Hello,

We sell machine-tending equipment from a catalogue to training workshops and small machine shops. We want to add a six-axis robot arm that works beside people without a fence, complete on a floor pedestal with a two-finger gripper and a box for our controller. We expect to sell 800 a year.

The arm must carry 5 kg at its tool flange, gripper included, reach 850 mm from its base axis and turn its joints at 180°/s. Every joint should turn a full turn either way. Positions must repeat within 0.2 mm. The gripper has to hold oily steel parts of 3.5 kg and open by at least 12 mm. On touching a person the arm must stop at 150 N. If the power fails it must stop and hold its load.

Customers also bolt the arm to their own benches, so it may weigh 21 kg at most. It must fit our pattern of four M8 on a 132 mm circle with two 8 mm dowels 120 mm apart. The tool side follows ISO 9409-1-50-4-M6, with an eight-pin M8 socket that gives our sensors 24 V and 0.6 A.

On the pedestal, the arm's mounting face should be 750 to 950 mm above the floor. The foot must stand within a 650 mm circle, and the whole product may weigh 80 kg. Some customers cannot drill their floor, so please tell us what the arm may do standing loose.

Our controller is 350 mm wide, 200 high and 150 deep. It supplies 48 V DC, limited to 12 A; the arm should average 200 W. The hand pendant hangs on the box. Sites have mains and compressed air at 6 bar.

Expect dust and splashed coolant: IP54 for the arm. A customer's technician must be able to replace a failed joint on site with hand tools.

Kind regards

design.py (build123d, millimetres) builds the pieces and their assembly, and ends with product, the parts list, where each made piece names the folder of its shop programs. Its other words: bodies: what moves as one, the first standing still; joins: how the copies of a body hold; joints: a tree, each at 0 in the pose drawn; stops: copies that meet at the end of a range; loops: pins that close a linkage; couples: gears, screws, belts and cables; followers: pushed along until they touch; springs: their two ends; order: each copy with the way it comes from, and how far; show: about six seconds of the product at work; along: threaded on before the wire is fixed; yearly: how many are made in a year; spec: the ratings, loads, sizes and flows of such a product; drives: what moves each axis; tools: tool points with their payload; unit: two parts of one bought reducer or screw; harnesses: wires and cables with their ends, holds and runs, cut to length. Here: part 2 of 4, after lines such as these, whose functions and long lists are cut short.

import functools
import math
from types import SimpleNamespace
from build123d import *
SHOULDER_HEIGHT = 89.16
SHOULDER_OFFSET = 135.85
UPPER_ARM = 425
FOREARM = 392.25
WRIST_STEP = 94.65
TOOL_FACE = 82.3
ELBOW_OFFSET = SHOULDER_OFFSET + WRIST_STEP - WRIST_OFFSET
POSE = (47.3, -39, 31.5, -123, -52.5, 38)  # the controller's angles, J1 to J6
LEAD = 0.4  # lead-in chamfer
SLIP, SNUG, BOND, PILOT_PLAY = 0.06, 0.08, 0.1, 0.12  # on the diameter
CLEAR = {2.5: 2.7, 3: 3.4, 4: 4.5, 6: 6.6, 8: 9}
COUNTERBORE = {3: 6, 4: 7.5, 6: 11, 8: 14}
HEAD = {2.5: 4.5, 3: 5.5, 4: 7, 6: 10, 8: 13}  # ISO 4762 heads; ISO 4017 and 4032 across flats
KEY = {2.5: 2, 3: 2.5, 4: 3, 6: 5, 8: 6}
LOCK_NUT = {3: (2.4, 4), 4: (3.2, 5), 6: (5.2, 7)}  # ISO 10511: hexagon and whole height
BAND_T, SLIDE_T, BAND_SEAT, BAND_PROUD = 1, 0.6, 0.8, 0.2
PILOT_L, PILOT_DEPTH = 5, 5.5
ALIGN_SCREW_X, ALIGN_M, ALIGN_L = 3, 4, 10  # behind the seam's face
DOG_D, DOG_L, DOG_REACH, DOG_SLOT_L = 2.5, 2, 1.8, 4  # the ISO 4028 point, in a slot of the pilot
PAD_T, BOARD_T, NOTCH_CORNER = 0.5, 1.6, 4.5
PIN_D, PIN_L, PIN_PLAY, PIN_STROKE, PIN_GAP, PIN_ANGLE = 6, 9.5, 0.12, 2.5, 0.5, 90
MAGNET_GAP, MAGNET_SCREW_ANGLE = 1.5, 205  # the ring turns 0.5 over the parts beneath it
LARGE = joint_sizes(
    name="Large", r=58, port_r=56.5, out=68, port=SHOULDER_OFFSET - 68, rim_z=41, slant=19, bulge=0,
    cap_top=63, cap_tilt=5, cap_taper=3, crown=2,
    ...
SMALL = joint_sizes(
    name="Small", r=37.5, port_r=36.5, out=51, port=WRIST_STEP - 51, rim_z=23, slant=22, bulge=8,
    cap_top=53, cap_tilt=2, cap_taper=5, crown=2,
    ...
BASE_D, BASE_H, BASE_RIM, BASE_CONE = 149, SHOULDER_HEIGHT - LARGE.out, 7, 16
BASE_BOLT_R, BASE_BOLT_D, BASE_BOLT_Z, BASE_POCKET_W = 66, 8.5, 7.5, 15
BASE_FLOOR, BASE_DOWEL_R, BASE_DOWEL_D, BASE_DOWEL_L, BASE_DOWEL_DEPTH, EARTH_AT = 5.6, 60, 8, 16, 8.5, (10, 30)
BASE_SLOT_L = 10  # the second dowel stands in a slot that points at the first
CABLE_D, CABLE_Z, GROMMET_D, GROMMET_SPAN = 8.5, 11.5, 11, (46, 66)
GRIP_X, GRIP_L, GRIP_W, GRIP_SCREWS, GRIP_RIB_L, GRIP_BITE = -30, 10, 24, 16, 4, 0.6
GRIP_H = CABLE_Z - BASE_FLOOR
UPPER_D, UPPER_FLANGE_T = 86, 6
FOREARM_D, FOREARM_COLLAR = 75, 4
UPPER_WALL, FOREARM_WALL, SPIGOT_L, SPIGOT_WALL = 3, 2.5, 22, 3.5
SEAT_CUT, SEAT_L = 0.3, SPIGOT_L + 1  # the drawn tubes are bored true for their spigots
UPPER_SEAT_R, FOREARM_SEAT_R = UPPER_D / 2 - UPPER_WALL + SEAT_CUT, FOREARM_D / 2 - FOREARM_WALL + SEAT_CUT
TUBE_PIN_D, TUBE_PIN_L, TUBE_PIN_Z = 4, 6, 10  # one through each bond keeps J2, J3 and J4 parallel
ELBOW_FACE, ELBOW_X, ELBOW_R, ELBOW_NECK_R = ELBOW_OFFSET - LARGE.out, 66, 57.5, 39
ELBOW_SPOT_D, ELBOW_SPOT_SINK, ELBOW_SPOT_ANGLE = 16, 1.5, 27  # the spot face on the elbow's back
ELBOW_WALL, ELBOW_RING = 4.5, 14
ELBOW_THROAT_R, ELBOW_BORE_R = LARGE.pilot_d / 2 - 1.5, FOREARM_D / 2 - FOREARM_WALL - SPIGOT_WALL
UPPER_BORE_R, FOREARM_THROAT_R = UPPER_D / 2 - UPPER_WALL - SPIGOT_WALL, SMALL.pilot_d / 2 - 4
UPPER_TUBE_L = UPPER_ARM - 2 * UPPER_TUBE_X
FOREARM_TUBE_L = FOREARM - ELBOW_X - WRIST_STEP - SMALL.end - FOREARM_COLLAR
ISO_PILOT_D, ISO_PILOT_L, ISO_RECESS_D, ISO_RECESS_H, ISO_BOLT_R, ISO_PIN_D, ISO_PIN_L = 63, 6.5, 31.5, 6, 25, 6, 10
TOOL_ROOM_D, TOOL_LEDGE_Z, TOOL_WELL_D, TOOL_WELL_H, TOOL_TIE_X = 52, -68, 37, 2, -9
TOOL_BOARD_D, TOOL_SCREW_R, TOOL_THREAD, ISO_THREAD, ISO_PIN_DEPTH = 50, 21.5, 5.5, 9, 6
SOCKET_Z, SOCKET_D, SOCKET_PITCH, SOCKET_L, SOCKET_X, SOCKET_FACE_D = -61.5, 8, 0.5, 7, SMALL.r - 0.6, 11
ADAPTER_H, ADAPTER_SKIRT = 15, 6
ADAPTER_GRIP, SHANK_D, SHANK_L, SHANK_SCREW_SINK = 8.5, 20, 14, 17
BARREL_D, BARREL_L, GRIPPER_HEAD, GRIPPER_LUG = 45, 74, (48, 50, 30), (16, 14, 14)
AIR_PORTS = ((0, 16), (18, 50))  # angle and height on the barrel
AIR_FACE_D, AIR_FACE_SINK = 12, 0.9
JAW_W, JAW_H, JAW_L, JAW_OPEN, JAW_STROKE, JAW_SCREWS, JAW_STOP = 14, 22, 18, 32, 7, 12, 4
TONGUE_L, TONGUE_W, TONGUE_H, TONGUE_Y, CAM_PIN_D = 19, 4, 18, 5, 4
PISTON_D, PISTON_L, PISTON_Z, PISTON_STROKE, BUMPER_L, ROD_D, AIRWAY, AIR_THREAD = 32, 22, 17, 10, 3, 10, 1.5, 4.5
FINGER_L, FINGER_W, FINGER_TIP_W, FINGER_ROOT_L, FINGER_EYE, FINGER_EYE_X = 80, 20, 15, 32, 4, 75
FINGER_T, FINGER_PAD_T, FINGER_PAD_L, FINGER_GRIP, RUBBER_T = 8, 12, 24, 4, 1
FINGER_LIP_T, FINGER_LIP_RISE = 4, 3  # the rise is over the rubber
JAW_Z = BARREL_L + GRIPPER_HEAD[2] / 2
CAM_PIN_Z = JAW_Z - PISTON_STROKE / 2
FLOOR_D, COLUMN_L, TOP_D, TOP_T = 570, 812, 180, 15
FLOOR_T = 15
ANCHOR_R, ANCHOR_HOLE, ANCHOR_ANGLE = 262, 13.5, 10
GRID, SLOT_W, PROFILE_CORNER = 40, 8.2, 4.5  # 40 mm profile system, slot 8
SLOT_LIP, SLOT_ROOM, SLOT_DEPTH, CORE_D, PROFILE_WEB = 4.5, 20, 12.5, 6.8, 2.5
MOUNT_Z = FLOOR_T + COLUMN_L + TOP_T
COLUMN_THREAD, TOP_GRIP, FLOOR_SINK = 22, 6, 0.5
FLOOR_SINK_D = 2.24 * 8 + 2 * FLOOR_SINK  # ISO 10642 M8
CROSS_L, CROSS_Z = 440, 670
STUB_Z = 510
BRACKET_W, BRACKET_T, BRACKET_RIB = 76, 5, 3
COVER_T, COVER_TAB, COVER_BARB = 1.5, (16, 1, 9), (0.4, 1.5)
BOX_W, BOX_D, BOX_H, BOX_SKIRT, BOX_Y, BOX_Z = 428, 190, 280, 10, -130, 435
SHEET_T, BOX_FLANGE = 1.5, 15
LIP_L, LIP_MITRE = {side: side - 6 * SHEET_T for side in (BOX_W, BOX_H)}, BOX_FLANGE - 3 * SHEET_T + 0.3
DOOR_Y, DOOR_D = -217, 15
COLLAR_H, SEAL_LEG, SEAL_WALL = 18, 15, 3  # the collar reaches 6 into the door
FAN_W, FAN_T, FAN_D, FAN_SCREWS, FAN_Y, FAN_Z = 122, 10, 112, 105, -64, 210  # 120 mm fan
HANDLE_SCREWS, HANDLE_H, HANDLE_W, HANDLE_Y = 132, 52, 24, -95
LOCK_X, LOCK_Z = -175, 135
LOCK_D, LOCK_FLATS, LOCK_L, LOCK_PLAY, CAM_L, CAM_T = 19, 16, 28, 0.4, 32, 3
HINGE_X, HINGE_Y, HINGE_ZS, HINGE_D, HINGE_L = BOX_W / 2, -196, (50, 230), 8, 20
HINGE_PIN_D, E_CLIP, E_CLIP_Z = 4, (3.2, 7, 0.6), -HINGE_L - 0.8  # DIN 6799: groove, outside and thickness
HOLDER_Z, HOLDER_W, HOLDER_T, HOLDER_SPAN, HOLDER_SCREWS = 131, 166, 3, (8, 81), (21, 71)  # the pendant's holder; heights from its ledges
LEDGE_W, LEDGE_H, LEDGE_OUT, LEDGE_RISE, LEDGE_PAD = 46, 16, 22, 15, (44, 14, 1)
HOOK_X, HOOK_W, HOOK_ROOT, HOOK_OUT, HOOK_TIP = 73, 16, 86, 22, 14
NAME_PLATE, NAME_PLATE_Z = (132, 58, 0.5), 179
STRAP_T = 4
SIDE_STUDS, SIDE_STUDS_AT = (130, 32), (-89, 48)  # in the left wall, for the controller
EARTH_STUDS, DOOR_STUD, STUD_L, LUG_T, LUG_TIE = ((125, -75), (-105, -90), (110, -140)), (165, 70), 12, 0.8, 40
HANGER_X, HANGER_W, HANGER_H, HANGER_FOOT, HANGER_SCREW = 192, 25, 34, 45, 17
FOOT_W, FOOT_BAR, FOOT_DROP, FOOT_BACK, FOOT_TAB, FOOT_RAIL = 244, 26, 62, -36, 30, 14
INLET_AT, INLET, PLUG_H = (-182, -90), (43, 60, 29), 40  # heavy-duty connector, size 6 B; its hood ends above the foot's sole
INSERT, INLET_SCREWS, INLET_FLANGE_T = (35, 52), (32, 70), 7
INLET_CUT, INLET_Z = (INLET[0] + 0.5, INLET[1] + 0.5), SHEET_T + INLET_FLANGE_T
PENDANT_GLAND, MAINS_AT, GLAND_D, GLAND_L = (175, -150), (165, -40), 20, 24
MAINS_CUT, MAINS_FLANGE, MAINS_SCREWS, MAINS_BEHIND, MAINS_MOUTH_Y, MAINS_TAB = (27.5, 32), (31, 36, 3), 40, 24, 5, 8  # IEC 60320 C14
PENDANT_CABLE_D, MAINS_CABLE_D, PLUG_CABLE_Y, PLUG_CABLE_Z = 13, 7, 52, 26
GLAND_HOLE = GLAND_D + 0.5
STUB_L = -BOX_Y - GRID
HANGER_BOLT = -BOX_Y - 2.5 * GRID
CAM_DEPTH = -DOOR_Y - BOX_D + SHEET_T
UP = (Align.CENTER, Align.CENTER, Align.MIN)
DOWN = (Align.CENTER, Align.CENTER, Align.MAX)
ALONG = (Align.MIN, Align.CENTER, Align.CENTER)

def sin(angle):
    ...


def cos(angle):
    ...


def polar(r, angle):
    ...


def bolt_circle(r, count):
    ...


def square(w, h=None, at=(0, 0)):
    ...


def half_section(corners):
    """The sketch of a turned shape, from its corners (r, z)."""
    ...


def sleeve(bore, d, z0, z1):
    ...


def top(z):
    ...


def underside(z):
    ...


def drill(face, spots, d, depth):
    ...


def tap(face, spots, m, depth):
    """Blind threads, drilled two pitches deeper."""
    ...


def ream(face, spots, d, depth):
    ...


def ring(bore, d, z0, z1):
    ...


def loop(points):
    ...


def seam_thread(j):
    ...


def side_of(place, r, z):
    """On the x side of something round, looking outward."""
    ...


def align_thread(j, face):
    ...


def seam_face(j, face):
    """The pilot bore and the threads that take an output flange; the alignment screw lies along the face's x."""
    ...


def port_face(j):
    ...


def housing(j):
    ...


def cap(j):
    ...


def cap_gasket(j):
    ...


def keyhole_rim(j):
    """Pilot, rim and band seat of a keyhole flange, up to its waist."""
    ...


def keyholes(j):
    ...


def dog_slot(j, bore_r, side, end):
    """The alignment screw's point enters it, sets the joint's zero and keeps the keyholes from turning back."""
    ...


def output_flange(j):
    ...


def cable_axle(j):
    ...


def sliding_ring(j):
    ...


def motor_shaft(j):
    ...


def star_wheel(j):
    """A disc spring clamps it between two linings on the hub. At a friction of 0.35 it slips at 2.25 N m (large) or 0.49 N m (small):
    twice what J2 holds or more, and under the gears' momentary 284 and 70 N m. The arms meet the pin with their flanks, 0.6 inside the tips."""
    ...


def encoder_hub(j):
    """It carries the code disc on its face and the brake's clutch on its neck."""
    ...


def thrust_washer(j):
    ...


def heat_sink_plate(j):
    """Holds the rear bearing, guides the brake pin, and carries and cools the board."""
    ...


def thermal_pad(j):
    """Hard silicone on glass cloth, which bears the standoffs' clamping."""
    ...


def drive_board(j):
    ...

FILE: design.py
# ======== Screws; those of the arm are set with medium threadlocker ========


def hexagon(across_flats, plane=Plane.XY):
    with BuildSketch(plane) as sketch:
        RegularPolygon(across_flats / 2, 6, major_radius=False)
    return sketch.sketch


def shank(m, length):
    return [(0, -length), (m / 2, -length, 0.1 * m), (m / 2, 0)]


def cap_screw(m, length):
    with BuildPart() as part:
        revolve(half_section([*shank(m, length), (HEAD[m] / 2, 0), (HEAD[m] / 2, m, 0.1 * m), (0, m)]), Axis.Z)
        extrude(hexagon(KEY[m], top(m)), -0.55 * m, mode=Mode.SUBTRACT)
    return part.part


def button_screw(m, length):
    r, h = {3: 5.7, 4: 7.6, 6: 10.5, 8: 14}[m] / 2, 0.55 * m
    with BuildPart() as part:
        revolve(half_section([*shank(m, length), (r, 0), (r, 0.15 * h), (0.8 * r, 0.6 * h), (0.45 * r, h), (0, h)]), Axis.Z)
        extrude(hexagon(0.64 * m, top(h)), -0.6 * h, mode=Mode.SUBTRACT)
    return part.part


def countersunk_screw(m, length):
    with BuildPart() as part:
        revolve(half_section([*shank(m, length)[:2], (m / 2, -0.62 * m), (1.12 * m, 0), (0, 0)]), Axis.Z)
        extrude(hexagon(0.625 * m), -0.44 * m, mode=Mode.SUBTRACT)
    return part.part


def set_screw(m, length):
    with BuildPart() as part:
        revolve(half_section([*shank(m, length), (0, 0)]), Axis.Z)
        extrude(hexagon(m / 2), -0.8 * m, mode=Mode.SUBTRACT)
    return part.part


def make_alignment_screw():
    with BuildPart() as part:
        add(set_screw(ALIGN_M, ALIGN_L - DOG_L))
        with Locations((0, 0, -ALIGN_L)):
            Cylinder(DOG_D / 2, DOG_L, align=UP)
    return part.part


def seam_screw(j):
    """A hexagon screw with its captive washer."""
    m, washer = j.seam_m, j.seam_m / 6
    with BuildPart() as part:
        revolve(half_section([*shank(m, j.seam_l), (j.washer_d / 2, 0), (j.washer_d / 2, washer), (0, washer)]), Axis.Z)
        extrude(hexagon(HEAD[m], top(washer)), 0.68 * m)
    return part.part


def dowel(d, length):
    with BuildPart() as part:
        Cylinder(d / 2, length, align=UP)
        chamfer(part.edges().filter_by(GeomType.CIRCLE), d / 10)
    return part.part


def nut(d, across_flats, height):
    with BuildPart() as part:
        extrude(hexagon(across_flats), height)
        Hole(d / 2)
    return part.part


def lock_nut(m):
    with BuildPart() as part:
        extrude(hexagon(HEAD[m]), LOCK_NUT[m][0])
        Cylinder(0.45 * HEAD[m], LOCK_NUT[m][1], align=UP)
        Hole(m / 2)
    return part.part


def clinch_stud():
    """Its ribbed head, which is pressed flush into the sheet and holds it, is left off"""
    with BuildPart() as part:
        revolve(half_section([(0, 0), (2, 0), (2, STUD_L, LEAD), (0, STUD_L)]), Axis.Z)
    return part.part


# ======== Base, links and tool flange ========

BASE_SEAM = top(BASE_H)
ELBOW_SHOULDER = Location(Plane((ELBOW_X, 0, 0), x_dir=(0, 0, 1), z_dir=(1, 0, 0)))
ELBOW_SEAM, TOOL_SEAM = (top(z).rotated((0, 0, 180)) for z in (ELBOW_FACE, -SMALL.out))


def base_section():
    r, bore = LARGE.r, LARGE.pilot_d / 2
    return [(0, 0), (BASE_D / 2, 0, LEAD), (BASE_D / 2, BASE_RIM), (r + 2, BASE_CONE), (r, BASE_CONE), (r, BASE_H, LEAD), (bore, BASE_H, LEAD), (bore, BASE_FLOOR), (0, BASE_FLOOR)]


def base_dowels():
    return bolt_circle(BASE_DOWEL_R, 2)


def base_slot():
    with BuildSketch() as slot, Locations(base_dowels()[1]):
        SlotOverall(BASE_SLOT_L, BASE_DOWEL_D, rotation=90)
    return slot.sketch


def make_base():
    with BuildPart() as part:
        revolve(half_section(base_section()), Axis.Z)
        with BuildSketch(top(BASE_BOLT_Z)):
            with PolarLocations(BASE_BOLT_R + 10, 4, start_angle=45):
                SlotCenterToCenter(20, BASE_POCKET_W)
        extrude(amount=BASE_H, mode=Mode.SUBTRACT)
        drill(top(BASE_BOLT_Z), bolt_circle(BASE_BOLT_R, 4), BASE_BOLT_D, BASE_BOLT_Z)
        tap(BASE_SEAM, bolt_circle(LARGE.seam_r, LARGE.seam_n), LARGE.seam_m, seam_thread(LARGE))
        align_thread(LARGE, BASE_SEAM)
        drill(top(BASE_FLOOR), [EARTH_AT], 4, BASE_FLOOR)
        drill(underside(0), base_dowels()[:1], BASE_DOWEL_D, BASE_DOWEL_DEPTH)
        extrude(underside(0) * base_slot(), -BASE_DOWEL_DEPTH, mode=Mode.SUBTRACT)
        drill(Plane((-BASE_D / 2, 0, CABLE_Z), z_dir=(-1, 0, 0)), [(0, 0)], GROMMET_D, BASE_D / 4)
        drill(top(BASE_FLOOR), grip_screws(GRIP_X), 3, BASE_FLOOR)
    return part.part


def make_cable_grommet():
    return ring(CABLE_D, GROMMET_D + 0.3, *GROMMET_SPAN)


def grip_screws(x=0):
    return [(x, side * GRIP_SCREWS / 2) for side in (-1, 1)]


def make_cord_grip():
    """One of two halves that are screwed down face to face on the base's floor; their rib squeezes the cable's jacket by 14%."""
    with BuildPart() as part:
        Box(GRIP_L, GRIP_W, GRIP_H, align=UP)
        drill(Plane.YZ.offset(GRIP_L / 2), [(0, 0)], CABLE_D - 2 * GRIP_BITE, GRIP_L)
        for end in (Plane.YZ, Plane.ZY):
            drill(end.offset(GRIP_L / 2), [(0, 0)], CABLE_D, (GRIP_L - GRIP_RIB_L) / 2)
        drill(top(GRIP_H), grip_screws(), CLEAR[3], GRIP_H)
    return part.part


def pin_hole(place, r, z):
    drill(side_of(place, r, z), [(0, 0)], TUBE_PIN_D, TUBE_PIN_L)


def tube_flange_section():
    pilot, spigot = (LARGE.pilot_d - PILOT_PLAY) / 2, UPPER_SEAT_R - BOND / 2
    bore, end = UPPER_BORE_R, UPPER_FLANGE_T + SPIGOT_L
    return [(pilot, -PILOT_L, LEAD), (pilot, 0), (LARGE.port_r, 0, LEAD), (LARGE.port_r, UPPER_FLANGE_T, 1.5), (spigot, UPPER_FLANGE_T), (spigot, end, 1), (bore, end, LEAD), (bore, -PILOT_L, LEAD)]


def make_tube_flange():
    with BuildPart() as part:
        revolve(half_section(tube_flange_section()), Axis.Z)
        drill(top(UPPER_FLANGE_T), bolt_circle(LARGE.seam_r, LARGE.seam_n), CLEAR[LARGE.seam_m], UPPER_FLANGE_T)
        dog_slot(LARGE, UPPER_BORE_R, 1, -PILOT_L)
        pin_hole(Pos(), UPPER_SEAT_R, UPPER_FLANGE_T + TUBE_PIN_Z)
    return part.part


def tube_section(d, wall, length):
    bore, seat = d / 2 - wall, d / 2 - wall + SEAT_CUT
    return [(d / 2, 0), (d / 2, length), (seat, length, LEAD), (seat, length - SEAT_L), (bore, length - SEAT_L - 1), (bore, SEAT_L + 1), (seat, SEAT_L), (seat, 0, LEAD)]


def tube_pins(length):
    return TUBE_PIN_Z, length - TUBE_PIN_Z


def tube(d, wall, length):
    with BuildPart() as part:
        revolve(half_section(tube_section(d, wall, length)), Axis.Z)
        for z in tube_pins(length):
            pin_hole(Pos(), d / 2, z)
    return part.part


def make_upper_tube():
    return tube(UPPER_D, UPPER_WALL, UPPER_TUBE_L)


def make_forearm_tube():
    return tube(FOREARM_D, FOREARM_WALL, FOREARM_TUBE_L)


@functools.cache
def elbow_body(wall=0):
    """A bend that narrows from the joint's diameter to the forearm's."""
    rows = []
    for k in range(5):
        angle = 90 * k / 4
        inner, outer = (Vector(ELBOW_X - (ELBOW_X - side * ELBOW_R) * cos(angle), 0, ELBOW_FACE - (ELBOW_FACE - side * ELBOW_NECK_R) * sin(angle)) for side in (1, -1))
        across, r = (inner - outer).normalized(), (inner - outer).length / 2 - wall
        rows.append(loop([(inner + outer) / 2 + (across * cos(a) + Vector(0, sin(a), 0)) * r for a in range(0, 360, 10)]))
    return Solid.make_loft(rows)


def elbow_spot():
    """On the outside of the bend, looking outward."""
    wide, high, angle = ELBOW_X + ELBOW_R, ELBOW_FACE + ELBOW_NECK_R, ELBOW_SPOT_ANGLE
    return Plane((ELBOW_X - wide * cos(angle), 0, ELBOW_FACE - high * sin(angle)), x_dir=(0, 1, 0), z_dir=(-high * cos(angle), 0, -wide * sin(angle)))


def elbow_room():
    with BuildPart() as room:
        add(elbow_body(ELBOW_WALL))
        split(bisect_by=top(ELBOW_FACE - ELBOW_RING), keep=Keep.BOTTOM)
        split(bisect_by=Plane.YZ.offset(ELBOW_X - 6), keep=Keep.BOTTOM)
        with Locations((0, 0, ELBOW_FACE)):
            Cylinder(ELBOW_THROAT_R, ELBOW_RING + 2, align=DOWN)
        with Locations(Plane.YZ.offset(ELBOW_X + SPIGOT_L)):
            Cylinder(ELBOW_BORE_R, SPIGOT_L + 8, align=DOWN)
    return room.part


def make_elbow():
    spigot = FOREARM_SEAT_R - BOND / 2
    with BuildPart() as part:
        add(elbow_body())
        revolve(Plane.YZ.offset(ELBOW_X) * half_section([(0, 0), (spigot, 0), (spigot, SPIGOT_L, LEAD), (0, SPIGOT_L)]), Axis.X)
        add(elbow_room(), mode=Mode.SUBTRACT)
        seam_face(LARGE, ELBOW_SEAM)
        drill(elbow_spot().offset(1), [(0, 0)], ELBOW_SPOT_D, ELBOW_SPOT_SINK + 1)
        pin_hole(ELBOW_SHOULDER, FOREARM_SEAT_R, TUBE_PIN_Z)
    return part.part


def forearm_flange_section():
    j, spigot, bore = SMALL, FOREARM_SEAT_R - BOND / 2, FOREARM_D / 2 - FOREARM_WALL - SPIGOT_WALL
    collar, throat = j.end + FOREARM_COLLAR, FOREARM_THROAT_R
    return [*keyhole_rim(j), (j.pilot_d / 2 - 0.5, j.end), (j.step_r, j.end), (j.step_r, j.end + BAND_SEAT), (j.r, j.end + BAND_SEAT), (j.r, collar),
            (spigot, collar), (spigot, collar + SPIGOT_L, 1), (bore, collar + SPIGOT_L, LEAD), (bore, collar), (throat, collar, LEAD), (throat, -j.out - PILOT_L, LEAD)]


def make_forearm_flange():
    with BuildPart() as part:
        revolve(half_section(forearm_flange_section()), Axis.Z)
        extrude(keyholes(SMALL), SMALL.keyhole_t, dir=(0, 0, 1), mode=Mode.SUBTRACT)
        dog_slot(SMALL, FOREARM_THROAT_R, -1, -SMALL.out - PILOT_L)
        pin_hole(Pos(), FOREARM_SEAT_R, SMALL.end + FOREARM_COLLAR + TUBE_PIN_Z)
    return part.part


def tool_flange_section():
    face, seam, pilot = -TOOL_FACE, -SMALL.out, SMALL.pilot_d / 2
    return [(0, face + ISO_RECESS_H), (ISO_RECESS_D / 2, face + ISO_RECESS_H), (ISO_RECESS_D / 2, face, LEAD), (ISO_PILOT_D / 2, face, 0.8), (ISO_PILOT_D / 2, face + ISO_PILOT_L),
            (SMALL.r, face + ISO_PILOT_L, 1), (SMALL.r, seam, LEAD), (pilot, seam, LEAD), (pilot, seam - PILOT_DEPTH), (TOOL_ROOM_D / 2, seam - PILOT_DEPTH),
            (TOOL_ROOM_D / 2, TOOL_LEDGE_Z), (TOOL_WELL_D / 2, TOOL_LEDGE_Z), (TOOL_WELL_D / 2, TOOL_LEDGE_Z - TOOL_WELL_H), (0, TOOL_LEDGE_Z - TOOL_WELL_H)]


def tool_screws():
    return bolt_circle(TOOL_SCREW_R, 2)


def make_tool_flange():
    with BuildPart() as part:
        revolve(half_section(tool_flange_section()), Axis.Z)
        tap(TOOL_SEAM, bolt_circle(SMALL.seam_r, SMALL.seam_n), SMALL.seam_m, seam_thread(SMALL))
        align_thread(SMALL, TOOL_SEAM)
        tap(top(TOOL_LEDGE_Z), tool_screws(), 2.5, TOOL_THREAD)
        tap(underside(-TOOL_FACE), bolt_circle(ISO_BOLT_R, 4), 6, ISO_THREAD)
        ream(underside(-TOOL_FACE), [(ISO_BOLT_R, 0)], ISO_PIN_D, ISO_PIN_DEPTH)
        drill(Plane.YZ.offset(SMALL.r), [(0, SOCKET_Z)], SOCKET_D, SMALL.r / 2)
        drill(Plane.YZ.offset(SMALL.r), [(0, SOCKET_Z)], SOCKET_FACE_D, SMALL.r - SOCKET_X)
    return part.part


def tool_board_outline():
    with BuildSketch() as outline:
        Circle(TOOL_BOARD_D / 2)
        with Locations(*tool_screws()):
            Circle(CLEAR[2.5] / 2, mode=Mode.SUBTRACT)
    return outline.sketch


def make_tool_board():
    with BuildPart() as part:
        extrude(tool_board_outline(), BOARD_T)
    return part.part


def make_tool_socket():
    """IEC 61076-2-104, M8 with eight contacts."""
    with BuildPart() as part:
        revolve(half_section([*shank(SOCKET_D, SOCKET_L), (5, 0), (5, 2), (4, 2), (4, 7, LEAD), (3, 7), (3, 3), (0, 3)]), Axis.Z)
    return part.part


# ======== Gripper ========


def adapter_section():
    register, bore = (ISO_PILOT_D + SLIP) / 2, SHANK_D / 2
    return [(SMALL.r, -ADAPTER_SKIRT, LEAD), (SMALL.r, ADAPTER_H, LEAD), (bore, ADAPTER_H, LEAD), (bore, 0), (register, 0), (register, -ADAPTER_SKIRT, LEAD)]


def shank_side(y):
    return Plane((0, y, ADAPTER_H / 2), x_dir=(1, 0, 0), z_dir=(0, 1, 0))


def make_adapter():
    with BuildPart() as part:
        revolve(half_section(adapter_section()), Axis.Z)
        drill(top(ADAPTER_H), bolt_circle(ISO_BOLT_R, 4), CLEAR[6], ADAPTER_H)
        drill(top(ADAPTER_H), bolt_circle(ISO_BOLT_R, 4), COUNTERBORE[6], ADAPTER_H - ADAPTER_GRIP)
        ream(underside(0), [(ISO_BOLT_R, 0)], ISO_PIN_D, ISO_PIN_L / 2)
        drill(shank_side(SMALL.r), [(0, 0)], CLEAR[6], SMALL.r)
        drill(shank_side(SMALL.r), [(0, 0)], COUNTERBORE[6], SHANK_SCREW_SINK)
    return part.part


def air_port(angle, height):
    return Rot(0, 0, 180 + angle) * Location(Plane.YZ.offset(BARREL_D / 2 - AIR_FACE_SINK)) * Pos(0, height)


def shank_thread():
    return Pos(0, 0, -ADAPTER_H) * Location(shank_side(SHANK_D / 2))


def make_gripper_body():
    with BuildPart() as part:
        Cylinder((SHANK_D - SLIP) / 2, SHANK_L, align=DOWN)
        drill(shank_thread(), [(0, 0)], 6, SHANK_D)  # a cross screw locks the shank and draws it against its bore
        Cylinder(BARREL_D / 2, BARREL_L, align=UP)
        with Locations((0, 0, BARREL_L)):
            head = Box(*GRIPPER_HEAD, align=UP, mode=Mode.PRIVATE)
        add(head.chamfer(2, None, head.edges().filter_by(Axis.Z)))
        with Locations((0, 0, BARREL_L + GRIPPER_HEAD[2])), GridLocations(0, GRIPPER_HEAD[1] - GRIPPER_LUG[1], 1, 2):
            Box(*GRIPPER_LUG, align=UP)
        inner = JAW_OPEN - JAW_L - JAW_STROKE
        with Locations((0, 0, JAW_Z)), PolarLocations(inner, 2):  # guides, with a room for each jaw's stop
            Box(JAW_OPEN, JAW_W + 0.1, JAW_H + 0.1, align=ALONG, mode=Mode.SUBTRACT)
            Box(JAW_STROKE + JAW_STOP, JAW_W + JAW_STOP + 1, JAW_H + 0.1, align=ALONG, mode=Mode.SUBTRACT)
            Box(2 * inner, JAW_W + 0.1, TONGUE_H + 1, mode=Mode.SUBTRACT)
        drill(top(JAW_Z), [(0, 0)], ROD_D, JAW_Z - PISTON_Z)
        with Locations((0, 0, PISTON_Z - BUMPER_L)):
            Cylinder(PISTON_D / 2, PISTON_L + 2 * BUMPER_L + PISTON_STROKE, align=UP, mode=Mode.SUBTRACT)
        for port in AIR_PORTS:  # one opens behind the piston and one before it
            drill(air_port(*port) * Pos(0, 0, 2), [(0, 0)], AIR_FACE_D, 2)
            drill(air_port(*port), [(0, 0)], 5, AIR_THREAD)
            drill(air_port(*port), [(0, 0)], AIRWAY, (BARREL_D - PISTON_D) / 2 + 1)
    return part.part


def make_gripper_piston():
    """The cross pin in its rod runs in a slanted slot of each jaw."""
    with BuildPart() as part:
        with Locations((0, 0, PISTON_Z + PISTON_L / 2)):
            Cylinder((PISTON_D - SLIP) / 2, PISTON_L)
            Cylinder(ROD_D / 2 + 3, PISTON_L + 2 * BUMPER_L)
        with Locations((0, 0, PISTON_Z)):
            Cylinder((ROD_D - SLIP) / 2, JAW_Z - TONGUE_H / 2 - PISTON_STROKE - PISTON_Z - 0.5, align=UP)
            Box(CAM_PIN_D + 3.6, 2 * TONGUE_Y - TONGUE_W - 0.2, CAM_PIN_Z + CAM_PIN_D - PISTON_Z, align=UP)
        with Locations((0, 0, CAM_PIN_Z)):
            Cylinder((CAM_PIN_D - SLIP) / 2, JAW_W - 0.4, rotation=(90, 0, 0))
    return part.part


def make_gripper_jaw():
    with BuildPart() as part:
        with Locations((-JAW_L - TONGUE_L, TONGUE_Y, 0)):
            Box(TONGUE_L, TONGUE_W, TONGUE_H, align=ALONG)
        with BuildSketch(Plane.XZ):
            SlotCenterPoint((JAW_STROKE / 2 - JAW_OPEN, 0), (-JAW_OPEN, -PISTON_STROKE / 2), CAM_PIN_D)
        extrude(amount=JAW_W, both=True, mode=Mode.SUBTRACT)
        with Locations((-JAW_L, 0, 0)):
            Box(JAW_L, JAW_W, JAW_H, align=ALONG)
            Box(JAW_STOP, JAW_W + JAW_STOP, JAW_H, align=ALONG)
        with Locations((-JAW_L, -TONGUE_Y, 0)):
            Box(JAW_STROKE, TONGUE_W + 0.5, TONGUE_H + 1, align=ALONG, mode=Mode.SUBTRACT)
        drill(Plane.YZ, [(0, -JAW_SCREWS / 2), (0, JAW_SCREWS / 2)], 4, 8)
    return part.part


def make_air_fitting():
    with BuildPart() as part:
        extrude(hexagon(10), 5)
        Cylinder(2.5, 4, align=DOWN)
        Cylinder(4.5, 12, align=UP)
        Hole(1)
        drill(top(12), [(0, 0)], 4, 9)
    return part.part


def make_check_valve():
    """It keeps the jaws closed if the air fails. The closing hose enters at its side, a branch of the opening hose at its top."""
    side = Plane((-15, 0, 10), z_dir=(-1, 0, 0))
    with BuildPart() as part:
        extrude(hexagon(10), 5)
        Cylinder(2.5, 4, align=DOWN)
        Cylinder(4.8, 22, align=UP)
        with Locations(side):
            Cylinder(4.2, 15, align=DOWN)
        drill(underside(-4), [(0, 0)], 2, 12)
        drill(side, [(0, 0)], 4, 9)
        drill(top(22), [(0, 0)], 4, 7)
    return part.part


def finger_outline():
    """x runs from the root to the tip."""
    half = [(0, FINGER_W / 2), (FINGER_ROOT_L, FINGER_W / 2), (FINGER_ROOT_L + 8, FINGER_TIP_W / 2), (FINGER_L, FINGER_TIP_W / 2)]
    return [(x, -y) for x, y in half] + half[::-1]


def finger_screws():
    return [(FINGER_ROOT_L / 2 + side * JAW_SCREWS / 2, 0) for side in (-1, 1)]


def make_finger():
    """The lip at its tip carries a part that is too oily for the pads."""
    with BuildPart() as part:
        with BuildSketch(top(FINGER_T)):
            Polygon(*finger_outline(), align=None)
        extrude(amount=-FINGER_PAD_T)
        Box(FINGER_L - FINGER_PAD_L, FINGER_W, FINGER_PAD_T, align=(Align.MIN, Align.CENTER, Align.MAX), mode=Mode.SUBTRACT)
        with Locations((FINGER_L, 0, FINGER_T)):
            Box(FINGER_LIP_T, FINGER_TIP_W, FINGER_PAD_T + RUBBER_T + FINGER_LIP_RISE, align=(Align.MIN, Align.CENTER, Align.MAX))
        drill(top(FINGER_T), finger_screws(), CLEAR[4], FINGER_T)
        drill(top(FINGER_T), finger_screws(), COUNTERBORE[4], FINGER_T - FINGER_GRIP)
        drill(top(FINGER_T), [(FINGER_EYE_X, 0)], FINGER_EYE, FINGER_PAD_T)
    return part.part


def grip_pad_outline():
    return square(FINGER_PAD_L - 0.2, FINGER_TIP_W, (FINGER_L - FINGER_PAD_L / 2 - 0.1, 0))  # just clear of the lip


def make_grip_pad():
    """At 140 N a jaw and an assumed friction of 0.4 the pair holds 112 N; oil can bring that down to 28 N."""
    with BuildPart() as part:
        with BuildSketch():
            Polygon(*grip_pad_outline(), align=None)
        extrude(amount=RUBBER_T)
        drill(top(RUBBER_T), [(FINGER_EYE_X, 0)], FINGER_EYE, RUBBER_T)
    return part.part


# ======== Pedestal ========


@functools.cache
def profile_section(rows):
    """Slotted profile, two grids wide and one or two high."""
    mouth, room, floor = SLOT_W / 2, SLOT_ROOM / 2, SLOT_ROOM / 2 - SLOT_DEPTH + SLOT_LIP + 2.5
    half = [(mouth, 1), (mouth, -SLOT_LIP), (room, -SLOT_LIP), (room, -SLOT_LIP - 2.5), (floor, -SLOT_DEPTH)]
    slots = [Rot(0, 0, turn) * Pos(x, rows * GRID / 2) for turn in (0, 180) for x in (-GRID / 2, GRID / 2)]
    slots += [Rot(0, 0, turn) * Pos((k - (rows - 1) / 2) * GRID, GRID) for turn in (90, 270) for k in range(rows)]
    with BuildSketch() as section:
        RectangleRounded(2 * GRID, rows * GRID, PROFILE_CORNER)
        with Locations(*slots):
            Polygon(*[(-x, y) for x, y in half], *half[::-1], align=None, mode=Mode.SUBTRACT)
        with GridLocations(GRID, GRID, 2, rows):
            Circle(CORE_D / 2, mode=Mode.SUBTRACT)
        for turn in (0, 90)[:rows]:
            RectangleRounded(GRID - SLOT_ROOM - 2 * PROFILE_WEB, rows * GRID - 2 * SLOT_LIP, 2, rotation=turn, mode=Mode.SUBTRACT)
    return section.sketch


def make_column():
    with BuildPart() as part:
        extrude(profile_section(2), COLUMN_L)
        for end in (top(COLUMN_L), underside(0)):
            drill(end, square(GRID), 8, COLUMN_THREAD)
    return part.part


def make_stub():
    with BuildPart() as part:
        extrude(profile_section(2), STUB_L)
    return part.part


def make_cross_member():
    bolts = [(0, -GRID / 2), (0, GRID / 2)]
    with BuildPart() as part:
        extrude(profile_section(1), CROSS_L / 2, both=True)
        drill(Plane.YZ.offset(GRID), bolts, CLEAR[8], 2 * GRID)
    return part.part


def floor_bolts():
    return square(3 * GRID, GRID) + square(GRID, 3 * GRID)


def floor_anchors():
    return [polar(ANCHOR_R, ANCHOR_ANGLE + turn) for turn in range(0, 360, 90)]


def make_floor_plate():
    with BuildPart() as part:
        Cylinder(FLOOR_D / 2, FLOOR_T, align=UP)
        drill(top(FLOOR_T), floor_bolts(), 8, FLOOR_T)
        drill(top(FLOOR_T), floor_anchors(), ANCHOR_HOLE, FLOOR_T)
        with Locations(underside(0)), Locations(*square(GRID)):
            CounterSinkHole(CLEAR[8] / 2, FLOOR_SINK_D / 2, counter_sink_angle=90)
    return part.part


def top_plate_section():
    return [(0, 0), (TOP_D / 2, 0, LEAD), (TOP_D / 2, TOP_T, LEAD), (0, TOP_T)]


def make_top_plate():
    with BuildPart() as part:
        revolve(half_section(top_plate_section()), Axis.Z)
        drill(top(TOP_T), square(GRID), CLEAR[8], TOP_T)
        drill(top(TOP_T), square(GRID), COUNTERBORE[8], TOP_T - TOP_GRIP)
        drill(top(TOP_T), bolt_circle(BASE_BOLT_R, 4), 8, TOP_T)
        ream(top(TOP_T), base_dowels(), BASE_DOWEL_D, BASE_DOWEL_L / 2)
    return part.part


def bracket_bolts(leg):
    """Two bolts down through the foot and two back through the upright."""
    sides = (-GRID / 2, GRID / 2)
    return [Pos(leg - GRID / 2, y, BRACKET_T) for y in sides], [Pos(BRACKET_T, y, leg - GRID / 2) * Rot(0, 90, 0) for y in sides]


def corner_bracket(leg):
    with BuildPart() as part:
        with BuildSketch(Plane.XZ):
            Polygon((0, 0), (leg, 0), (leg, BRACKET_T), (BRACKET_T, leg), (0, leg), align=None)
        extrude(amount=BRACKET_W / 2, both=True)
        with Locations((BRACKET_T, 0, BRACKET_T)):
            Box(leg, BRACKET_W - 2 * BRACKET_RIB, leg, align=(Align.MIN, Align.CENTER, Align.MIN), mode=Mode.SUBTRACT)
        for bolt in sum(bracket_bolts(leg), []):
            drill(bolt, [(0, 0)], CLEAR[8], BRACKET_T)
    return part.part


def cover_seat():
    return Pos((GRID + BRACKET_T) / 2, 0, (GRID + BRACKET_T) / 2) * Rot(0, 45, 0)


def make_foot_bracket():
    with BuildPart() as part:
        add(corner_bracket(GRID))
        with Locations(cover_seat() * Pos(0, 0, COVER_BARB[1] - COVER_TAB[2])):
            Box(COVER_TAB[0] + 0.2, BRACKET_W - 2 * BRACKET_RIB + 3 * COVER_BARB[0], COVER_BARB[1] + 0.5, align=DOWN, mode=Mode.SUBTRACT)
    return part.part


def make_bracket_cover():
    """Its two tabs snap into notches in the bracket's ribs."""
    (w, t, h), (barb, lead), rib = COVER_TAB, COVER_BARB, BRACKET_W / 2 - BRACKET_RIB
    with BuildPart() as part:
        Box((GRID - BRACKET_T) / sin(45), BRACKET_W, COVER_T, align=UP)
        fillet(part.edges().group_by(Axis.Z)[-1], 1)
        with BuildSketch(Plane.YZ):
            Polygon((rib - t, 0), (rib - t, -h), (rib - 0.2, -h), (rib + barb, lead - h), (rib, lead - h), (rib, 0), align=None)
            mirror(about=Plane.YZ)
        extrude(amount=w / 2, both=True)
    return part.part


def make_slot_nut():
    half = [(3.9, 1.2), (3.9, 0), (6.75, 0), (6.75, -4), (4.35, -6.4)]
    with BuildPart() as part:
        with BuildSketch(Plane.YZ):
            Polygon(*[(-y, z) for y, z in half], *half[::-1], align=None)
        extrude(amount=11, both=True)
        Hole(4)
    return part.part


# ======== Control box; the controller inside it is a product of its own ========


def folded(path, t, plane):
    """The section of a bent sheet from the corners of its middle line; the inside radius is one thickness."""
    corners = [Vector(p) for p in path]
    ways = [(b - a).normalized() for a, b in zip(corners, corners[1:])]
    sides = []
    for side in (1, -1):
        points = []
        for corner, before, after in zip(corners, [ways[0], *ways], [*ways, ways[-1]]):
            mitre = Vector(0, 0, side).cross(before + after) / (1 + before.dot(after))
            turn = before.cross(after).Z * side
            points.append((corner + mitre * t / 2, 0 if abs(turn) < 1e-6 else t if turn > 0 else 2 * t))
        sides += points[::-side]
    with BuildSketch() as section:
        Polygon(*[point for point, _ in sides], align=None)
        for point, radius in sides:
            if radius:
                fillet(section.vertices().sort_by_distance(point)[0], radius)
    return plane * section.sketch


def front_flange(edge, length):
    """The mitred lip that the collar stands on; edge is a plane across the wall, from its outer face, with x inward."""
    t = SHEET_T
    with BuildPart() as lip:
        extrude(folded([(t / 2, -BOX_D + 4 * t), (t / 2, -BOX_D + t / 2), (BOX_FLANGE, -BOX_D + t / 2)], t, edge), LIP_L[length] / 2, both=True)
        chamfer(lip.edges().filter_by(Axis.Y).group_by(Axis(edge.origin, edge.x_dir))[-1], LIP_MITRE)
    return lip.part

def box_edges():
    """Left, top, right and bottom edge of box and door, each with its length."""
    return [(Plane((-BOX_W / 2, 0, BOX_H / 2), x_dir=(1, 0, 0), z_dir=(0, 0, 1)), BOX_H), (Plane((0, 0, BOX_H), x_dir=(0, 0, -1), z_dir=(1, 0, 0)), BOX_W),
            (Plane((BOX_W / 2, 0, BOX_H / 2), x_dir=(-1, 0, 0), z_dir=(0, 0, -1)), BOX_H), (Plane((0, 0, 0), x_dir=(0, 0, 1), z_dir=(-1, 0, 0)), BOX_W)]


def handle_screws():
    return [(side * HANDLE_SCREWS / 2, HANDLE_Y) for side in (-1, 1)]


def make_box_hood():
    x, z = (BOX_W - SHEET_T) / 2, BOX_H - SHEET_T / 2
    with BuildPart() as part:
        extrude(folded([(-x, -BOX_SKIRT), (-x, z), (x, z), (x, -BOX_SKIRT)], SHEET_T, Plane.XZ), BOX_D - 4 * SHEET_T, dir=(0, -1, 0))
        for edge in box_edges()[:3]:
            add(front_flange(*edge))
        drill(Plane.YZ.offset(BOX_W / 2), [(FAN_Y, FAN_Z)], FAN_D, BOX_W)
        drill(Plane.YZ.offset(BOX_W / 2), square(FAN_SCREWS, at=(FAN_Y, FAN_Z)), CLEAR[4], BOX_W)
        drill(top(BOX_H), handle_screws(), CLEAR[6], SHEET_T)
        drill(Plane.YZ, square(*SIDE_STUDS, at=SIDE_STUDS_AT), 4, BOX_W)
    return part.part


def hanger_screws():
    return [(side * HANGER_X, CROSS_Z + GRID / 2 + HANGER_SCREW - BOX_Z) for side in (-1, 1)]


def mains_screws(x=0, y=0):
    return [(x + side * MAINS_SCREWS / 2, y) for side in (-1, 1)]


def make_box_chassis():
    t = SHEET_T
    with BuildPart() as part:
        extrude(folded([(-t / 2, BOX_H - t), (-t / 2, t / 2), (-BOX_D + 4 * t, t / 2)], t, Plane.YZ), BOX_W / 2 - t, both=True)
        chamfer(part.edges().filter_by(Axis.Y).group_by(Axis.Z)[-1], t)
        add(front_flange(*box_edges()[3]))
        drill(Plane.XZ.offset(t), hanger_screws(), CLEAR[6], t)
        drill(top(t), [PENDANT_GLAND], GLAND_HOLE, t)
        drill(top(t), EARTH_STUDS, 4, t)
        drill(top(t), mains_screws(*MAINS_AT), CLEAR[3], t)
        drill(top(t), square(*INLET_SCREWS, at=INLET_AT), CLEAR[4], t)
        for spot, cut in ((INLET_AT, INLET_CUT), (MAINS_AT, MAINS_CUT)):
            with Locations(spot):
                Box(*cut, t, align=UP, mode=Mode.SUBTRACT)
    return part.part


def holder_screws(z=0):
    return [(side * HOOK_X, z + up) for up in HOLDER_SCREWS for side in (-1, 1)]


def lock_outline(play=0):
    """Two flats keep the lock's barrel from turning."""
    with BuildSketch() as outline:
        Circle((LOCK_D + play) / 2)
        Rectangle(2 * LOCK_D, LOCK_FLATS + play, mode=Mode.INTERSECT)
    return outline.sketch


def make_box_door():
    t, face = SHEET_T, Plane.XZ.offset(-DOOR_Y)
    with BuildPart() as part:
        with BuildSketch(face), Locations((0, BOX_H / 2)):
            Rectangle(BOX_W - 6 * t, BOX_H - 6 * t)
        extrude(amount=-t)
        for edge, length in box_edges():
            extrude(folded([(3 * t, DOOR_Y + t / 2), (t / 2, DOOR_Y + t / 2), (t / 2, DOOR_Y + DOOR_D)], t, edge), length / 2 - 3 * t, both=True)
        extrude(face * Pos(LOCK_X, LOCK_Z) * lock_outline(LOCK_PLAY), -t, mode=Mode.SUBTRACT)
        drill(face, holder_screws(HOLDER_Z), CLEAR[4], t)
        drill(face, [DOOR_STUD], 4, t)
    return part.part


def collar_path():
    y, z = (side / 2 - BOX_FLANGE + SHEET_T / 2 for side in (BOX_W, BOX_H))
    return [(y, 0), (y, z), (-y, z), (-y, 0)]


def make_box_collar():
    """Half of the frame round the opening. It stands behind the gap between box and door and ends inside the door's rim,
    so a probe meets steel, and drips run off round it."""
    with BuildPart() as part:
        extrude(folded(collar_path(), SHEET_T, Plane.YZ), COLLAR_H / 2, both=True)
    return part.part


def collar_band(wall):
    """The collar's section, with a wall on both sides."""
    w, h = BOX_W - 2 * BOX_FLANGE, BOX_H - 2 * BOX_FLANGE
    with BuildSketch(Plane.XZ.offset(BOX_D + COLLAR_H - SEAL_LEG)) as band, Locations((0, BOX_H / 2)):
        RectangleRounded(w + 2 * (SHEET_T + wall), h + 2 * (SHEET_T + wall), 2 * SHEET_T + wall)
        RectangleRounded(w - 2 * wall, h - 2 * wall, SHEET_T, mode=Mode.SUBTRACT)
    return band.sketch


def make_door_seal():
    """It grips the collar's edge. The shut door squeezes its head from 10 to 7.5; the hollow and the bulge are left off."""
    with BuildPart() as part:
        extrude(collar_band(SEAL_WALL), -DOOR_Y - SHEET_T - BOX_D - COLLAR_H + SEAL_LEG)
        extrude(collar_band(-SNUG / 2), SEAL_LEG, mode=Mode.SUBTRACT)
    return part.part


def foot_path():
    return [(DOOR_Y, -FOOT_DROP), (FOOT_BACK, -FOOT_DROP), (FOOT_BACK, -STRAP_T / 2), (FOOT_BACK + FOOT_TAB, -STRAP_T / 2)]


def make_box_foot():
    with BuildPart() as part:
        extrude(folded(foot_path(), STRAP_T, Plane.YZ), FOOT_W / 2, both=True)
        with Locations((0, DOOR_Y + FOOT_RAIL, 0)):
            Box(FOOT_W - 2 * FOOT_BAR, -DOOR_Y, 2 * FOOT_DROP, align=(Align.CENTER, Align.MIN, Align.MAX), mode=Mode.SUBTRACT)
    return part.part


def hanger_path():
    return [(STRAP_T / 2, HANGER_H), (STRAP_T / 2, STRAP_T / 2), (HANGER_FOOT, STRAP_T / 2)]


def make_hanger():
    with BuildPart() as part:
        extrude(folded(hanger_path(), STRAP_T, Plane.YZ), HANGER_W / 2, both=True)
        drill(top(STRAP_T), [(0, HANGER_BOLT)], CLEAR[8], STRAP_T)
        drill(Plane.XZ, [(0, HANGER_SCREW)], CLEAR[6], STRAP_T)
    return part.part


def ledge_path():
    y = -HOLDER_T / 2
    return [(y - LEDGE_OUT * cos(LEDGE_RISE), LEDGE_OUT * sin(LEDGE_RISE)), (y, 0), (y, LEDGE_H)]


def hook_path():
    y, knee = -HOLDER_T / 2, HOOK_ROOT + HOOK_OUT
    return [(y, HOLDER_SPAN[1]), (y, HOOK_ROOT), (y - HOOK_OUT, knee), (y - HOOK_OUT, knee + HOOK_TIP)]


def make_pendant_holder():
    low, high = HOLDER_SPAN
    with BuildPart() as part:
        with Locations((0, 0, low)):
            Box(HOLDER_W, HOLDER_T, high - low, align=(Align.CENTER, Align.MAX, Align.MIN))
        for x in (-HOOK_X, HOOK_X):
            extrude(folded(ledge_path(), HOLDER_T, Plane.YZ.offset(x)), LEDGE_W / 2, both=True)
            extrude(folded(hook_path(), HOLDER_T, Plane.YZ.offset(x)), HOOK_W / 2, both=True)
        drill(Plane.XZ.offset(HOLDER_T), holder_screws(), CLEAR[4], HOLDER_T)
    return part.part


def make_ledge_pad():
    with BuildPart() as part:
        Box(*LEDGE_PAD, align=(Align.CENTER, Align.MIN, Align.MIN))
    return part.part


def make_name_plate():
    with BuildPart() as part:
        with BuildSketch():
            RectangleRounded(*NAME_PLATE[:2], 2)
        extrude(amount=NAME_PLATE[2])
    return part.part


def make_handle():
    x, h = HANDLE_SCREWS / 2, HANDLE_H
    half = [(x - 20, h), (x + 11, h - 32), (x + 11, 0), (x - 11, 0), (x - 11, h - 34), (x - 28, h - 14)]
    with BuildPart() as part:
        with BuildSketch(Plane.XZ) as bow:
            Polygon(*[(-x, z) for x, z in half], *half[::-1], align=None)
            fillet([v for v in bow.vertices() if v.Y > 1], 12)
        extrude(amount=HANDLE_W / 2, both=True)
        drill(underside(0), [(-x, 0), (x, 0)], 6, 12)
    return part.part


def make_fan_grille():
    with BuildPart() as part:
        with BuildSketch():
            RectangleRounded(FAN_W, FAN_W, 7)
        extrude(amount=FAN_T)
        chamfer(part.edges().group_by(Axis.Z)[-1], 2)
        with BuildSketch(top(FAN_T)):  # swirled spokes over the filter mat
            Circle(FAN_D / 2)
            Circle(14, mode=Mode.SUBTRACT)
            for angle in range(0, 360, 60):
                SlotArc(Edge.make_three_point_arc(polar(10, angle), polar(36, angle - 12), polar(60, angle - 45)), 4, mode=Mode.SUBTRACT)
        extrude(amount=-4, mode=Mode.SUBTRACT)
        drill(underside(0), square(FAN_SCREWS), 4, 8)
    return part.part


def make_hinge_pin_leaf():
    with BuildPart() as part:
        Cylinder(HINGE_D / 2, HINGE_L, align=DOWN)
        with Locations((-HINGE_D / 2, 0)):
            Box(3, -BOX_D - HINGE_Y, HINGE_L, align=(Align.CENTER, Align.MIN, Align.MAX))
        drill(top(0), [(0, 0)], HINGE_PIN_D, HINGE_L)
    return part.part


def make_hinge_pin():
    r, head, tip = HINGE_PIN_D / 2, HINGE_D / 2 - 0.5, -HINGE_L - 2.5
    with BuildPart() as part:
        revolve(half_section([(0, tip), (r, tip, LEAD), (r, HINGE_L + 0.2), (head, HINGE_L + 0.2), (head, HINGE_L + 1.5, LEAD), (0, HINGE_L + 1.5)]), Axis.Z)
        revolve(sleeve(E_CLIP[0], HINGE_D, E_CLIP_Z, E_CLIP_Z + E_CLIP[2] + 0.05), Axis.Z, mode=Mode.SUBTRACT)
    return part.part


def make_hinge_door_leaf():
    with BuildPart() as part:
        Cylinder(HINGE_D / 2, HINGE_L, align=UP)
        with Locations((-SHEET_T, 0)):
            Box(3, 16, HINGE_L, align=(Align.MAX, Align.MAX, Align.MIN))
        drill(underside(0), [(0, 0)], HINGE_PIN_D + 0.1, HINGE_L)
    return part.part


def make_hinge_clip():
    """It keeps the locked door from being lifted off its pins."""
    groove, d, t = E_CLIP
    with BuildPart() as part:
        revolve(sleeve(groove, d, 0, t), Axis.Z)
        Box(d, 0.84 * groove, t, align=(Align.MAX, Align.CENTER, Align.MIN), mode=Mode.SUBTRACT)
    return part.part


def make_lock_body():
    with BuildPart() as part:
        revolve(half_section([(0, 0), (13, 0), (13, 6, 2), (0, 6)]), Axis.Z)
        extrude(lock_outline(), -LOCK_L)
        Hole(6.05)
    return part.part


def make_lock_plug():
    with BuildPart() as part:
        with Locations((0, 0, -CAM_DEPTH)):
            Cylinder(6, CAM_DEPTH + 6, align=UP)
            Box(8, 8, CAM_T, align=DOWN)
        with Locations((0, 0, 6)):
            Box(2, 8, 5, align=DOWN, mode=Mode.SUBTRACT)
    return part.part


def make_lock_cam():
    with BuildPart() as part:
        with BuildSketch(top(-CAM_DEPTH)):
            with Locations((9, 0)):
                RectangleRounded(CAM_L + 9, 18, 4, align=(Align.MAX, Align.CENTER))
            Rectangle(8, 8, mode=Mode.SUBTRACT)
        extrude(amount=-CAM_T)
    return part.part


def make_arm_inlet():
    with BuildPart() as part:
        Box(INLET[0], INLET_SCREWS[1] + 10, INLET_FLANGE_T, align=DOWN)
        Box(*INLET, align=DOWN)
        drill(top(0), square(*INLET_SCREWS), 4, INLET_FLANGE_T)
        with Locations((0, 0, -INLET[2])):
            Box(*INSERT, 12, align=UP, mode=Mode.SUBTRACT)
    return part.part


def make_arm_plug():
    with BuildPart() as part:
        with BuildSketch():
            RectangleRounded(*INLET[:2], 5)
        extrude(amount=-PLUG_H, taper=3)
        Box(*INSERT, 12, align=UP)
        with Locations(Plane((0, 0, -PLUG_CABLE_Z), z_dir=(0, 1, 0))):
            Cylinder(10, PLUG_CABLE_Y, align=UP)
    return part.part


def make_mains_inlet():
    """The cord plugs in from below; the fuse's drawer lies beside the mouth."""
    w, h, t = MAINS_FLANGE
    pins = [(-7, MAINS_MOUTH_Y - 2), (7, MAINS_MOUTH_Y - 2), (0, MAINS_MOUTH_Y + 2)]
    with BuildPart() as part:
        with BuildSketch():
            RectangleRounded(w, h, 2)
            SlotCenterToCenter(MAINS_SCREWS, 10)
        extrude(amount=t)
        Box(MAINS_CUT[0] - 0.4, MAINS_CUT[1] - 0.4, MAINS_BEHIND, align=DOWN)
        with BuildSketch(top(t)), Locations((0, MAINS_MOUTH_Y)):
            Polygon((-12.3, -8.3), (12.3, -8.3), (12.3, 3.3), (7.3, 8.3), (-7.3, 8.3), (-12.3, 3.3), align=None)
        extrude(amount=-16.5, mode=Mode.SUBTRACT)
        with BuildSketch(top(t)), Locations((0, -10.2)):
            Rectangle(24, 8)
            Rectangle(23, 7, mode=Mode.SUBTRACT)
        extrude(amount=-1.5, mode=Mode.SUBTRACT)
        with Locations(top(t - 16.5)), Locations(*pins):
            Box(2, 4, 15, align=UP)
        with Locations(top(-MAINS_BEHIND)), Locations(*pins):
            Box(0.8, 6.3, MAINS_TAB, align=DOWN)
        with Locations(top(t)), Locations(*mains_screws()):
            CounterSinkHole(CLEAR[3] / 2, 1.12 * 3, counter_sink_angle=90)
    return part.part


def make_pendant_gland():
    with BuildPart() as part:
        extrude(hexagon(24), -5)
        revolve(half_section([(0, -GLAND_L), (11.5, -GLAND_L, 3), (11.5, 0), (GLAND_D / 2, 0), (GLAND_D / 2, 9), (0, 9)]), Axis.Z)
        Hole(PENDANT_CABLE_D / 2)
    return part.part


# ======== The made pieces of the two joint sizes ========


def make_large_housing():
    return housing(LARGE)


def make_small_housing():
    return housing(SMALL)


def make_large_cap():
    return cap(LARGE)


def make_small_cap():
    return cap(SMALL)


def make_large_cap_gasket():
    return cap_gasket(LARGE)


def make_small_cap_gasket():
    return cap_gasket(SMALL)


def make_large_output_flange():
    return output_flange(LARGE)


def make_small_output_flange():
    return output_flange(SMALL)


def make_large_cable_axle():
    return cable_axle(LARGE)


def make_small_cable_axle():
    return cable_axle(SMALL)


def make_large_sliding_ring():
    return sliding_ring(LARGE)


def make_small_sliding_ring():
    return sliding_ring(SMALL)


def make_large_motor_shaft():
    return motor_shaft(LARGE)


def make_small_motor_shaft():
    return motor_shaft(SMALL)


def make_large_star_wheel():
    return star_wheel(LARGE)


def make_small_star_wheel():
    return star_wheel(SMALL)


def make_large_thrust_washer():
    return thrust_washer(LARGE)


def make_small_thrust_washer():
    return thrust_washer(SMALL)


def make_large_encoder_hub():
    return encoder_hub(LARGE)


def make_small_encoder_hub():
    return encoder_hub(SMALL)


def make_large_heat_sink_plate():
    return heat_sink_plate(LARGE)


def make_small_heat_sink_plate():
    return heat_sink_plate(SMALL)


def make_large_thermal_pad():
    return thermal_pad(LARGE)


def make_small_thermal_pad():
    return thermal_pad(SMALL)


def make_large_drive_board():
    return drive_board(LARGE)


def make_small_drive_board():
    return drive_board(SMALL)


# ======== Where everything stands ========

TO_NEXT_WRIST = Pos(0, 0, -WRIST_STEP) * Rot(0, -90, 0)
BASE = Pos(0, 0, MOUNT_Z)
OUT1 = BASE * Pos(0, 0, SHOULDER_HEIGHT) * Rot(0, 0, 180)
CASE1 = OUT1 * Rot(0, 0, POSE[0] - 180)
OUT2 = CASE1 * Pos(SHOULDER_OFFSET, 0, 0) * Rot(0, 90, 0)
CASE2 = OUT2 * Rot(0, 0, POSE[1] - 90)
CASE3 = CASE2 * Pos(UPPER_ARM, 0, 0) * Rot(0, 0, 180)
OUT3 = CASE3 * Rot(0, 0, 180 + POSE[2])
ELBOW = OUT3 * Pos(0, 0, -ELBOW_OFFSET)
CASE4 = ELBOW * Pos(FOREARM, 0, 0) * Rot(0, 180, 0)
OUT4 = CASE4 * Rot(0, 0, 90 - POSE[3])
CASE5 = OUT4 * TO_NEXT_WRIST
OUT5 = CASE5 * Rot(0, 0, 180 - POSE[4])
CASE6 = OUT5 * TO_NEXT_WRIST
OUT6 = CASE6 * Rot(0, 0, -POSE[5])
FOREARM_END = CASE4 * TO_NEXT_WRIST.inverse()
TOOL = OUT6 * Pos(0, 0, -TOOL_FACE) * Rot(180, 0, 0)
GRIPPER = TOOL * Pos(0, 0, ADAPTER_H)
JAWS = [GRIPPER * Rot(0, 0, turn) * Pos(JAW_OPEN, 0, JAW_Z) for turn in (0, 180)]
FINGERS = [jaw * Location(Plane((0, 0, -FINGER_ROOT_L / 2), x_dir=(0, 0, 1), z_dir=(1, 0, 0))) for jaw in JAWS]
GRIP = BASE * Pos(GRIP_X, 0, CABLE_Z)
TOOL_TIE = OUT6 * Pos(TOOL_TIE_X, 0, TOOL_LEDGE_Z + BOARD_T)
TUBE_FLANGES = [case * Location(port_face(LARGE)) for case in (CASE2, CASE3)]
UPPER_TUBE, FOREARM_TUBE = TUBE_FLANGES[0] * Pos(0, 0, UPPER_FLANGE_T), ELBOW * ELBOW_SHOULDER
TUBE_PINS = [side_of(place, d / 2 - TUBE_PIN_L - 0.1, z) for place, d, length in ((UPPER_TUBE, UPPER_D, UPPER_TUBE_L), (FOREARM_TUBE, FOREARM_D, FOREARM_TUBE_L)) for z in tube_pins(length)]

LINKS = ["pedestal", "shoulder", "upper arm", "forearm", "wrist 1", "wrist 2", "tool"]
AXES = [
    SimpleNamespace(name=f"J{k + 1}", k=k, j=LARGE if k < 3 else SMALL, case=case, out=out,
                    case_link=LINKS[k + (k < 2)], out_link=LINKS[k + (k >= 2)], sense=1 if k < 3 else -1)
    for k, (case, out) in enumerate([(CASE1, OUT1), (CASE2, OUT2), (CASE3, OUT3), (CASE4, OUT4), (CASE5, OUT5), (CASE6, OUT6)])
]
SEAMS = [*[(a.j, a.case * Location(port_face(a.j))) for a in AXES], (LARGE, BASE * Location(BASE_SEAM)), (LARGE, ELBOW * Location(ELBOW_SEAM)), (SMALL, OUT6 * Location(TOOL_SEAM))]
ALIGN_SCREWS = [side_of(face, (j.pilot_d - PILOT_PLAY) / 2 - DOG_REACH + ALIGN_L, -ALIGN_SCREW_X) for j, face in SEAMS]

FOOT_BRACKETS = [Rot(0, 0, turn) * Pos(GRID, 0, FLOOR_T) for turn in range(0, 360, 90)]
COVERS = [bracket * cover_seat() for bracket in FOOT_BRACKETS]
GUSSET = Location(Plane((0, -GRID, STUB_Z - GRID), x_dir=(0, -1, 0), z_dir=(0, 0, -1)))
FLOOR_BOLTS, UPRIGHT_BOLTS = ([bracket * bolt for bracket in FOOT_BRACKETS for bolt in bolts] for bolts in bracket_bolts(GRID))
STUB_BOLTS, GUSSET_BOLTS = ([GUSSET * bolt for bolt in bolts] for bolts in bracket_bolts(2 * GRID))
CROSS_BOLTS = [Location(Plane((x, -3 * GRID, CROSS_Z), x_dir=(0, 0, 1), z_dir=(0, -1, 0))) for x in (-GRID / 2, GRID / 2)]
HANGERS = [Pos(x, BOX_Y, CROSS_Z + GRID / 2) for x in (-HANGER_X, HANGER_X)]
HANGER_BOLTS = [hanger * Pos(0, HANGER_BOLT, STRAP_T) for hanger in HANGERS]
SLOT_NUTS = [bolt * Pos(0, 0, -grip - SLOT_LIP) for bolts, grip in
             ((UPRIGHT_BOLTS + GUSSET_BOLTS, BRACKET_T), (CROSS_BOLTS, 2 * GRID), (STUB_BOLTS, BRACKET_T), (HANGER_BOLTS, STRAP_T)) for bolt in bolts]
BOX = Pos(0, BOX_Y, BOX_Z)
DOOR = BOX * Location(Plane.XZ.offset(-DOOR_Y))
LOCK = DOOR * Pos(LOCK_X, LOCK_Z)
BOX_BACK = BOX * Location(Plane.XZ)
GRILLES = [BOX * Pos(side * BOX_W / 2, FAN_Y, FAN_Z) * Rot(0, side * 90, 0) for side in (-1, 1)]
COLLARS = [BOX * Location(Plane((0, -BOX_D - COLLAR_H / 2, BOX_H / 2), x_dir=(0, 1, 0), z_dir=(0, 0, side))) for side in (1, -1)]
HINGES = [BOX * Pos(HINGE_X, HINGE_Y, z) for z in HINGE_ZS]
GLAND = BOX * Pos(*PENDANT_GLAND)
HOLDER = BOX * Pos(0, DOOR_Y, HOLDER_Z)
LEDGES = [HOLDER * Pos(x, -HOLDER_T / 2) * Rot(-LEDGE_RISE, 0, 0) * Pos(0, 1 - LEDGE_OUT, HOLDER_T / 2) for x in (-HOOK_X, HOOK_X)]
PLUG = BOX * Pos(*INLET_AT, INLET_Z - INLET[2])
FLIP = Rot(180, 0, 0)
MAINS = BOX * Pos(*MAINS_AT) * FLIP
EARTHS = [*[BOX * Pos(*spot) for spot in EARTH_STUDS], DOOR * Pos(*DOOR_STUD) * FLIP * Rot(0, 0, 90)]
EARTH_TIES = [stud * Pos(-LUG_TIE, 0, SHEET_T) for stud in EARTHS[2:]]


def at(places, piece):
    return [place * piece for place in places]


def spots(place, points, z=0, turn=Pos()):
    return [place * Pos(x, y, z) * turn for x, y in points]


def in_case(j, piece, *places):
    return at([a.case * place for a in AXES if a.j is j for place in places or [Pos()]], piece)


def on_output(j, piece, *places):
    return at([a.out * place for a in AXES if a.j is j for place in places or [Pos()]], piece)


def height(*zs):
    return [Pos(0, 0, z) for z in zs]


def magnet_place(j):
    return Rot(0, 0, MAGNET_SCREW_ANGLE) * Pos(0, 0, j.magnet_z)


def brake(a, z):
    return a.case * Pos(*polar(a.j.pin_r, PIN_ANGLE), z)


def solenoid_place(a):
    return a.case * Pos(*polar(a.j.rod_r, PIN_ANGLE), a.j.board_top)
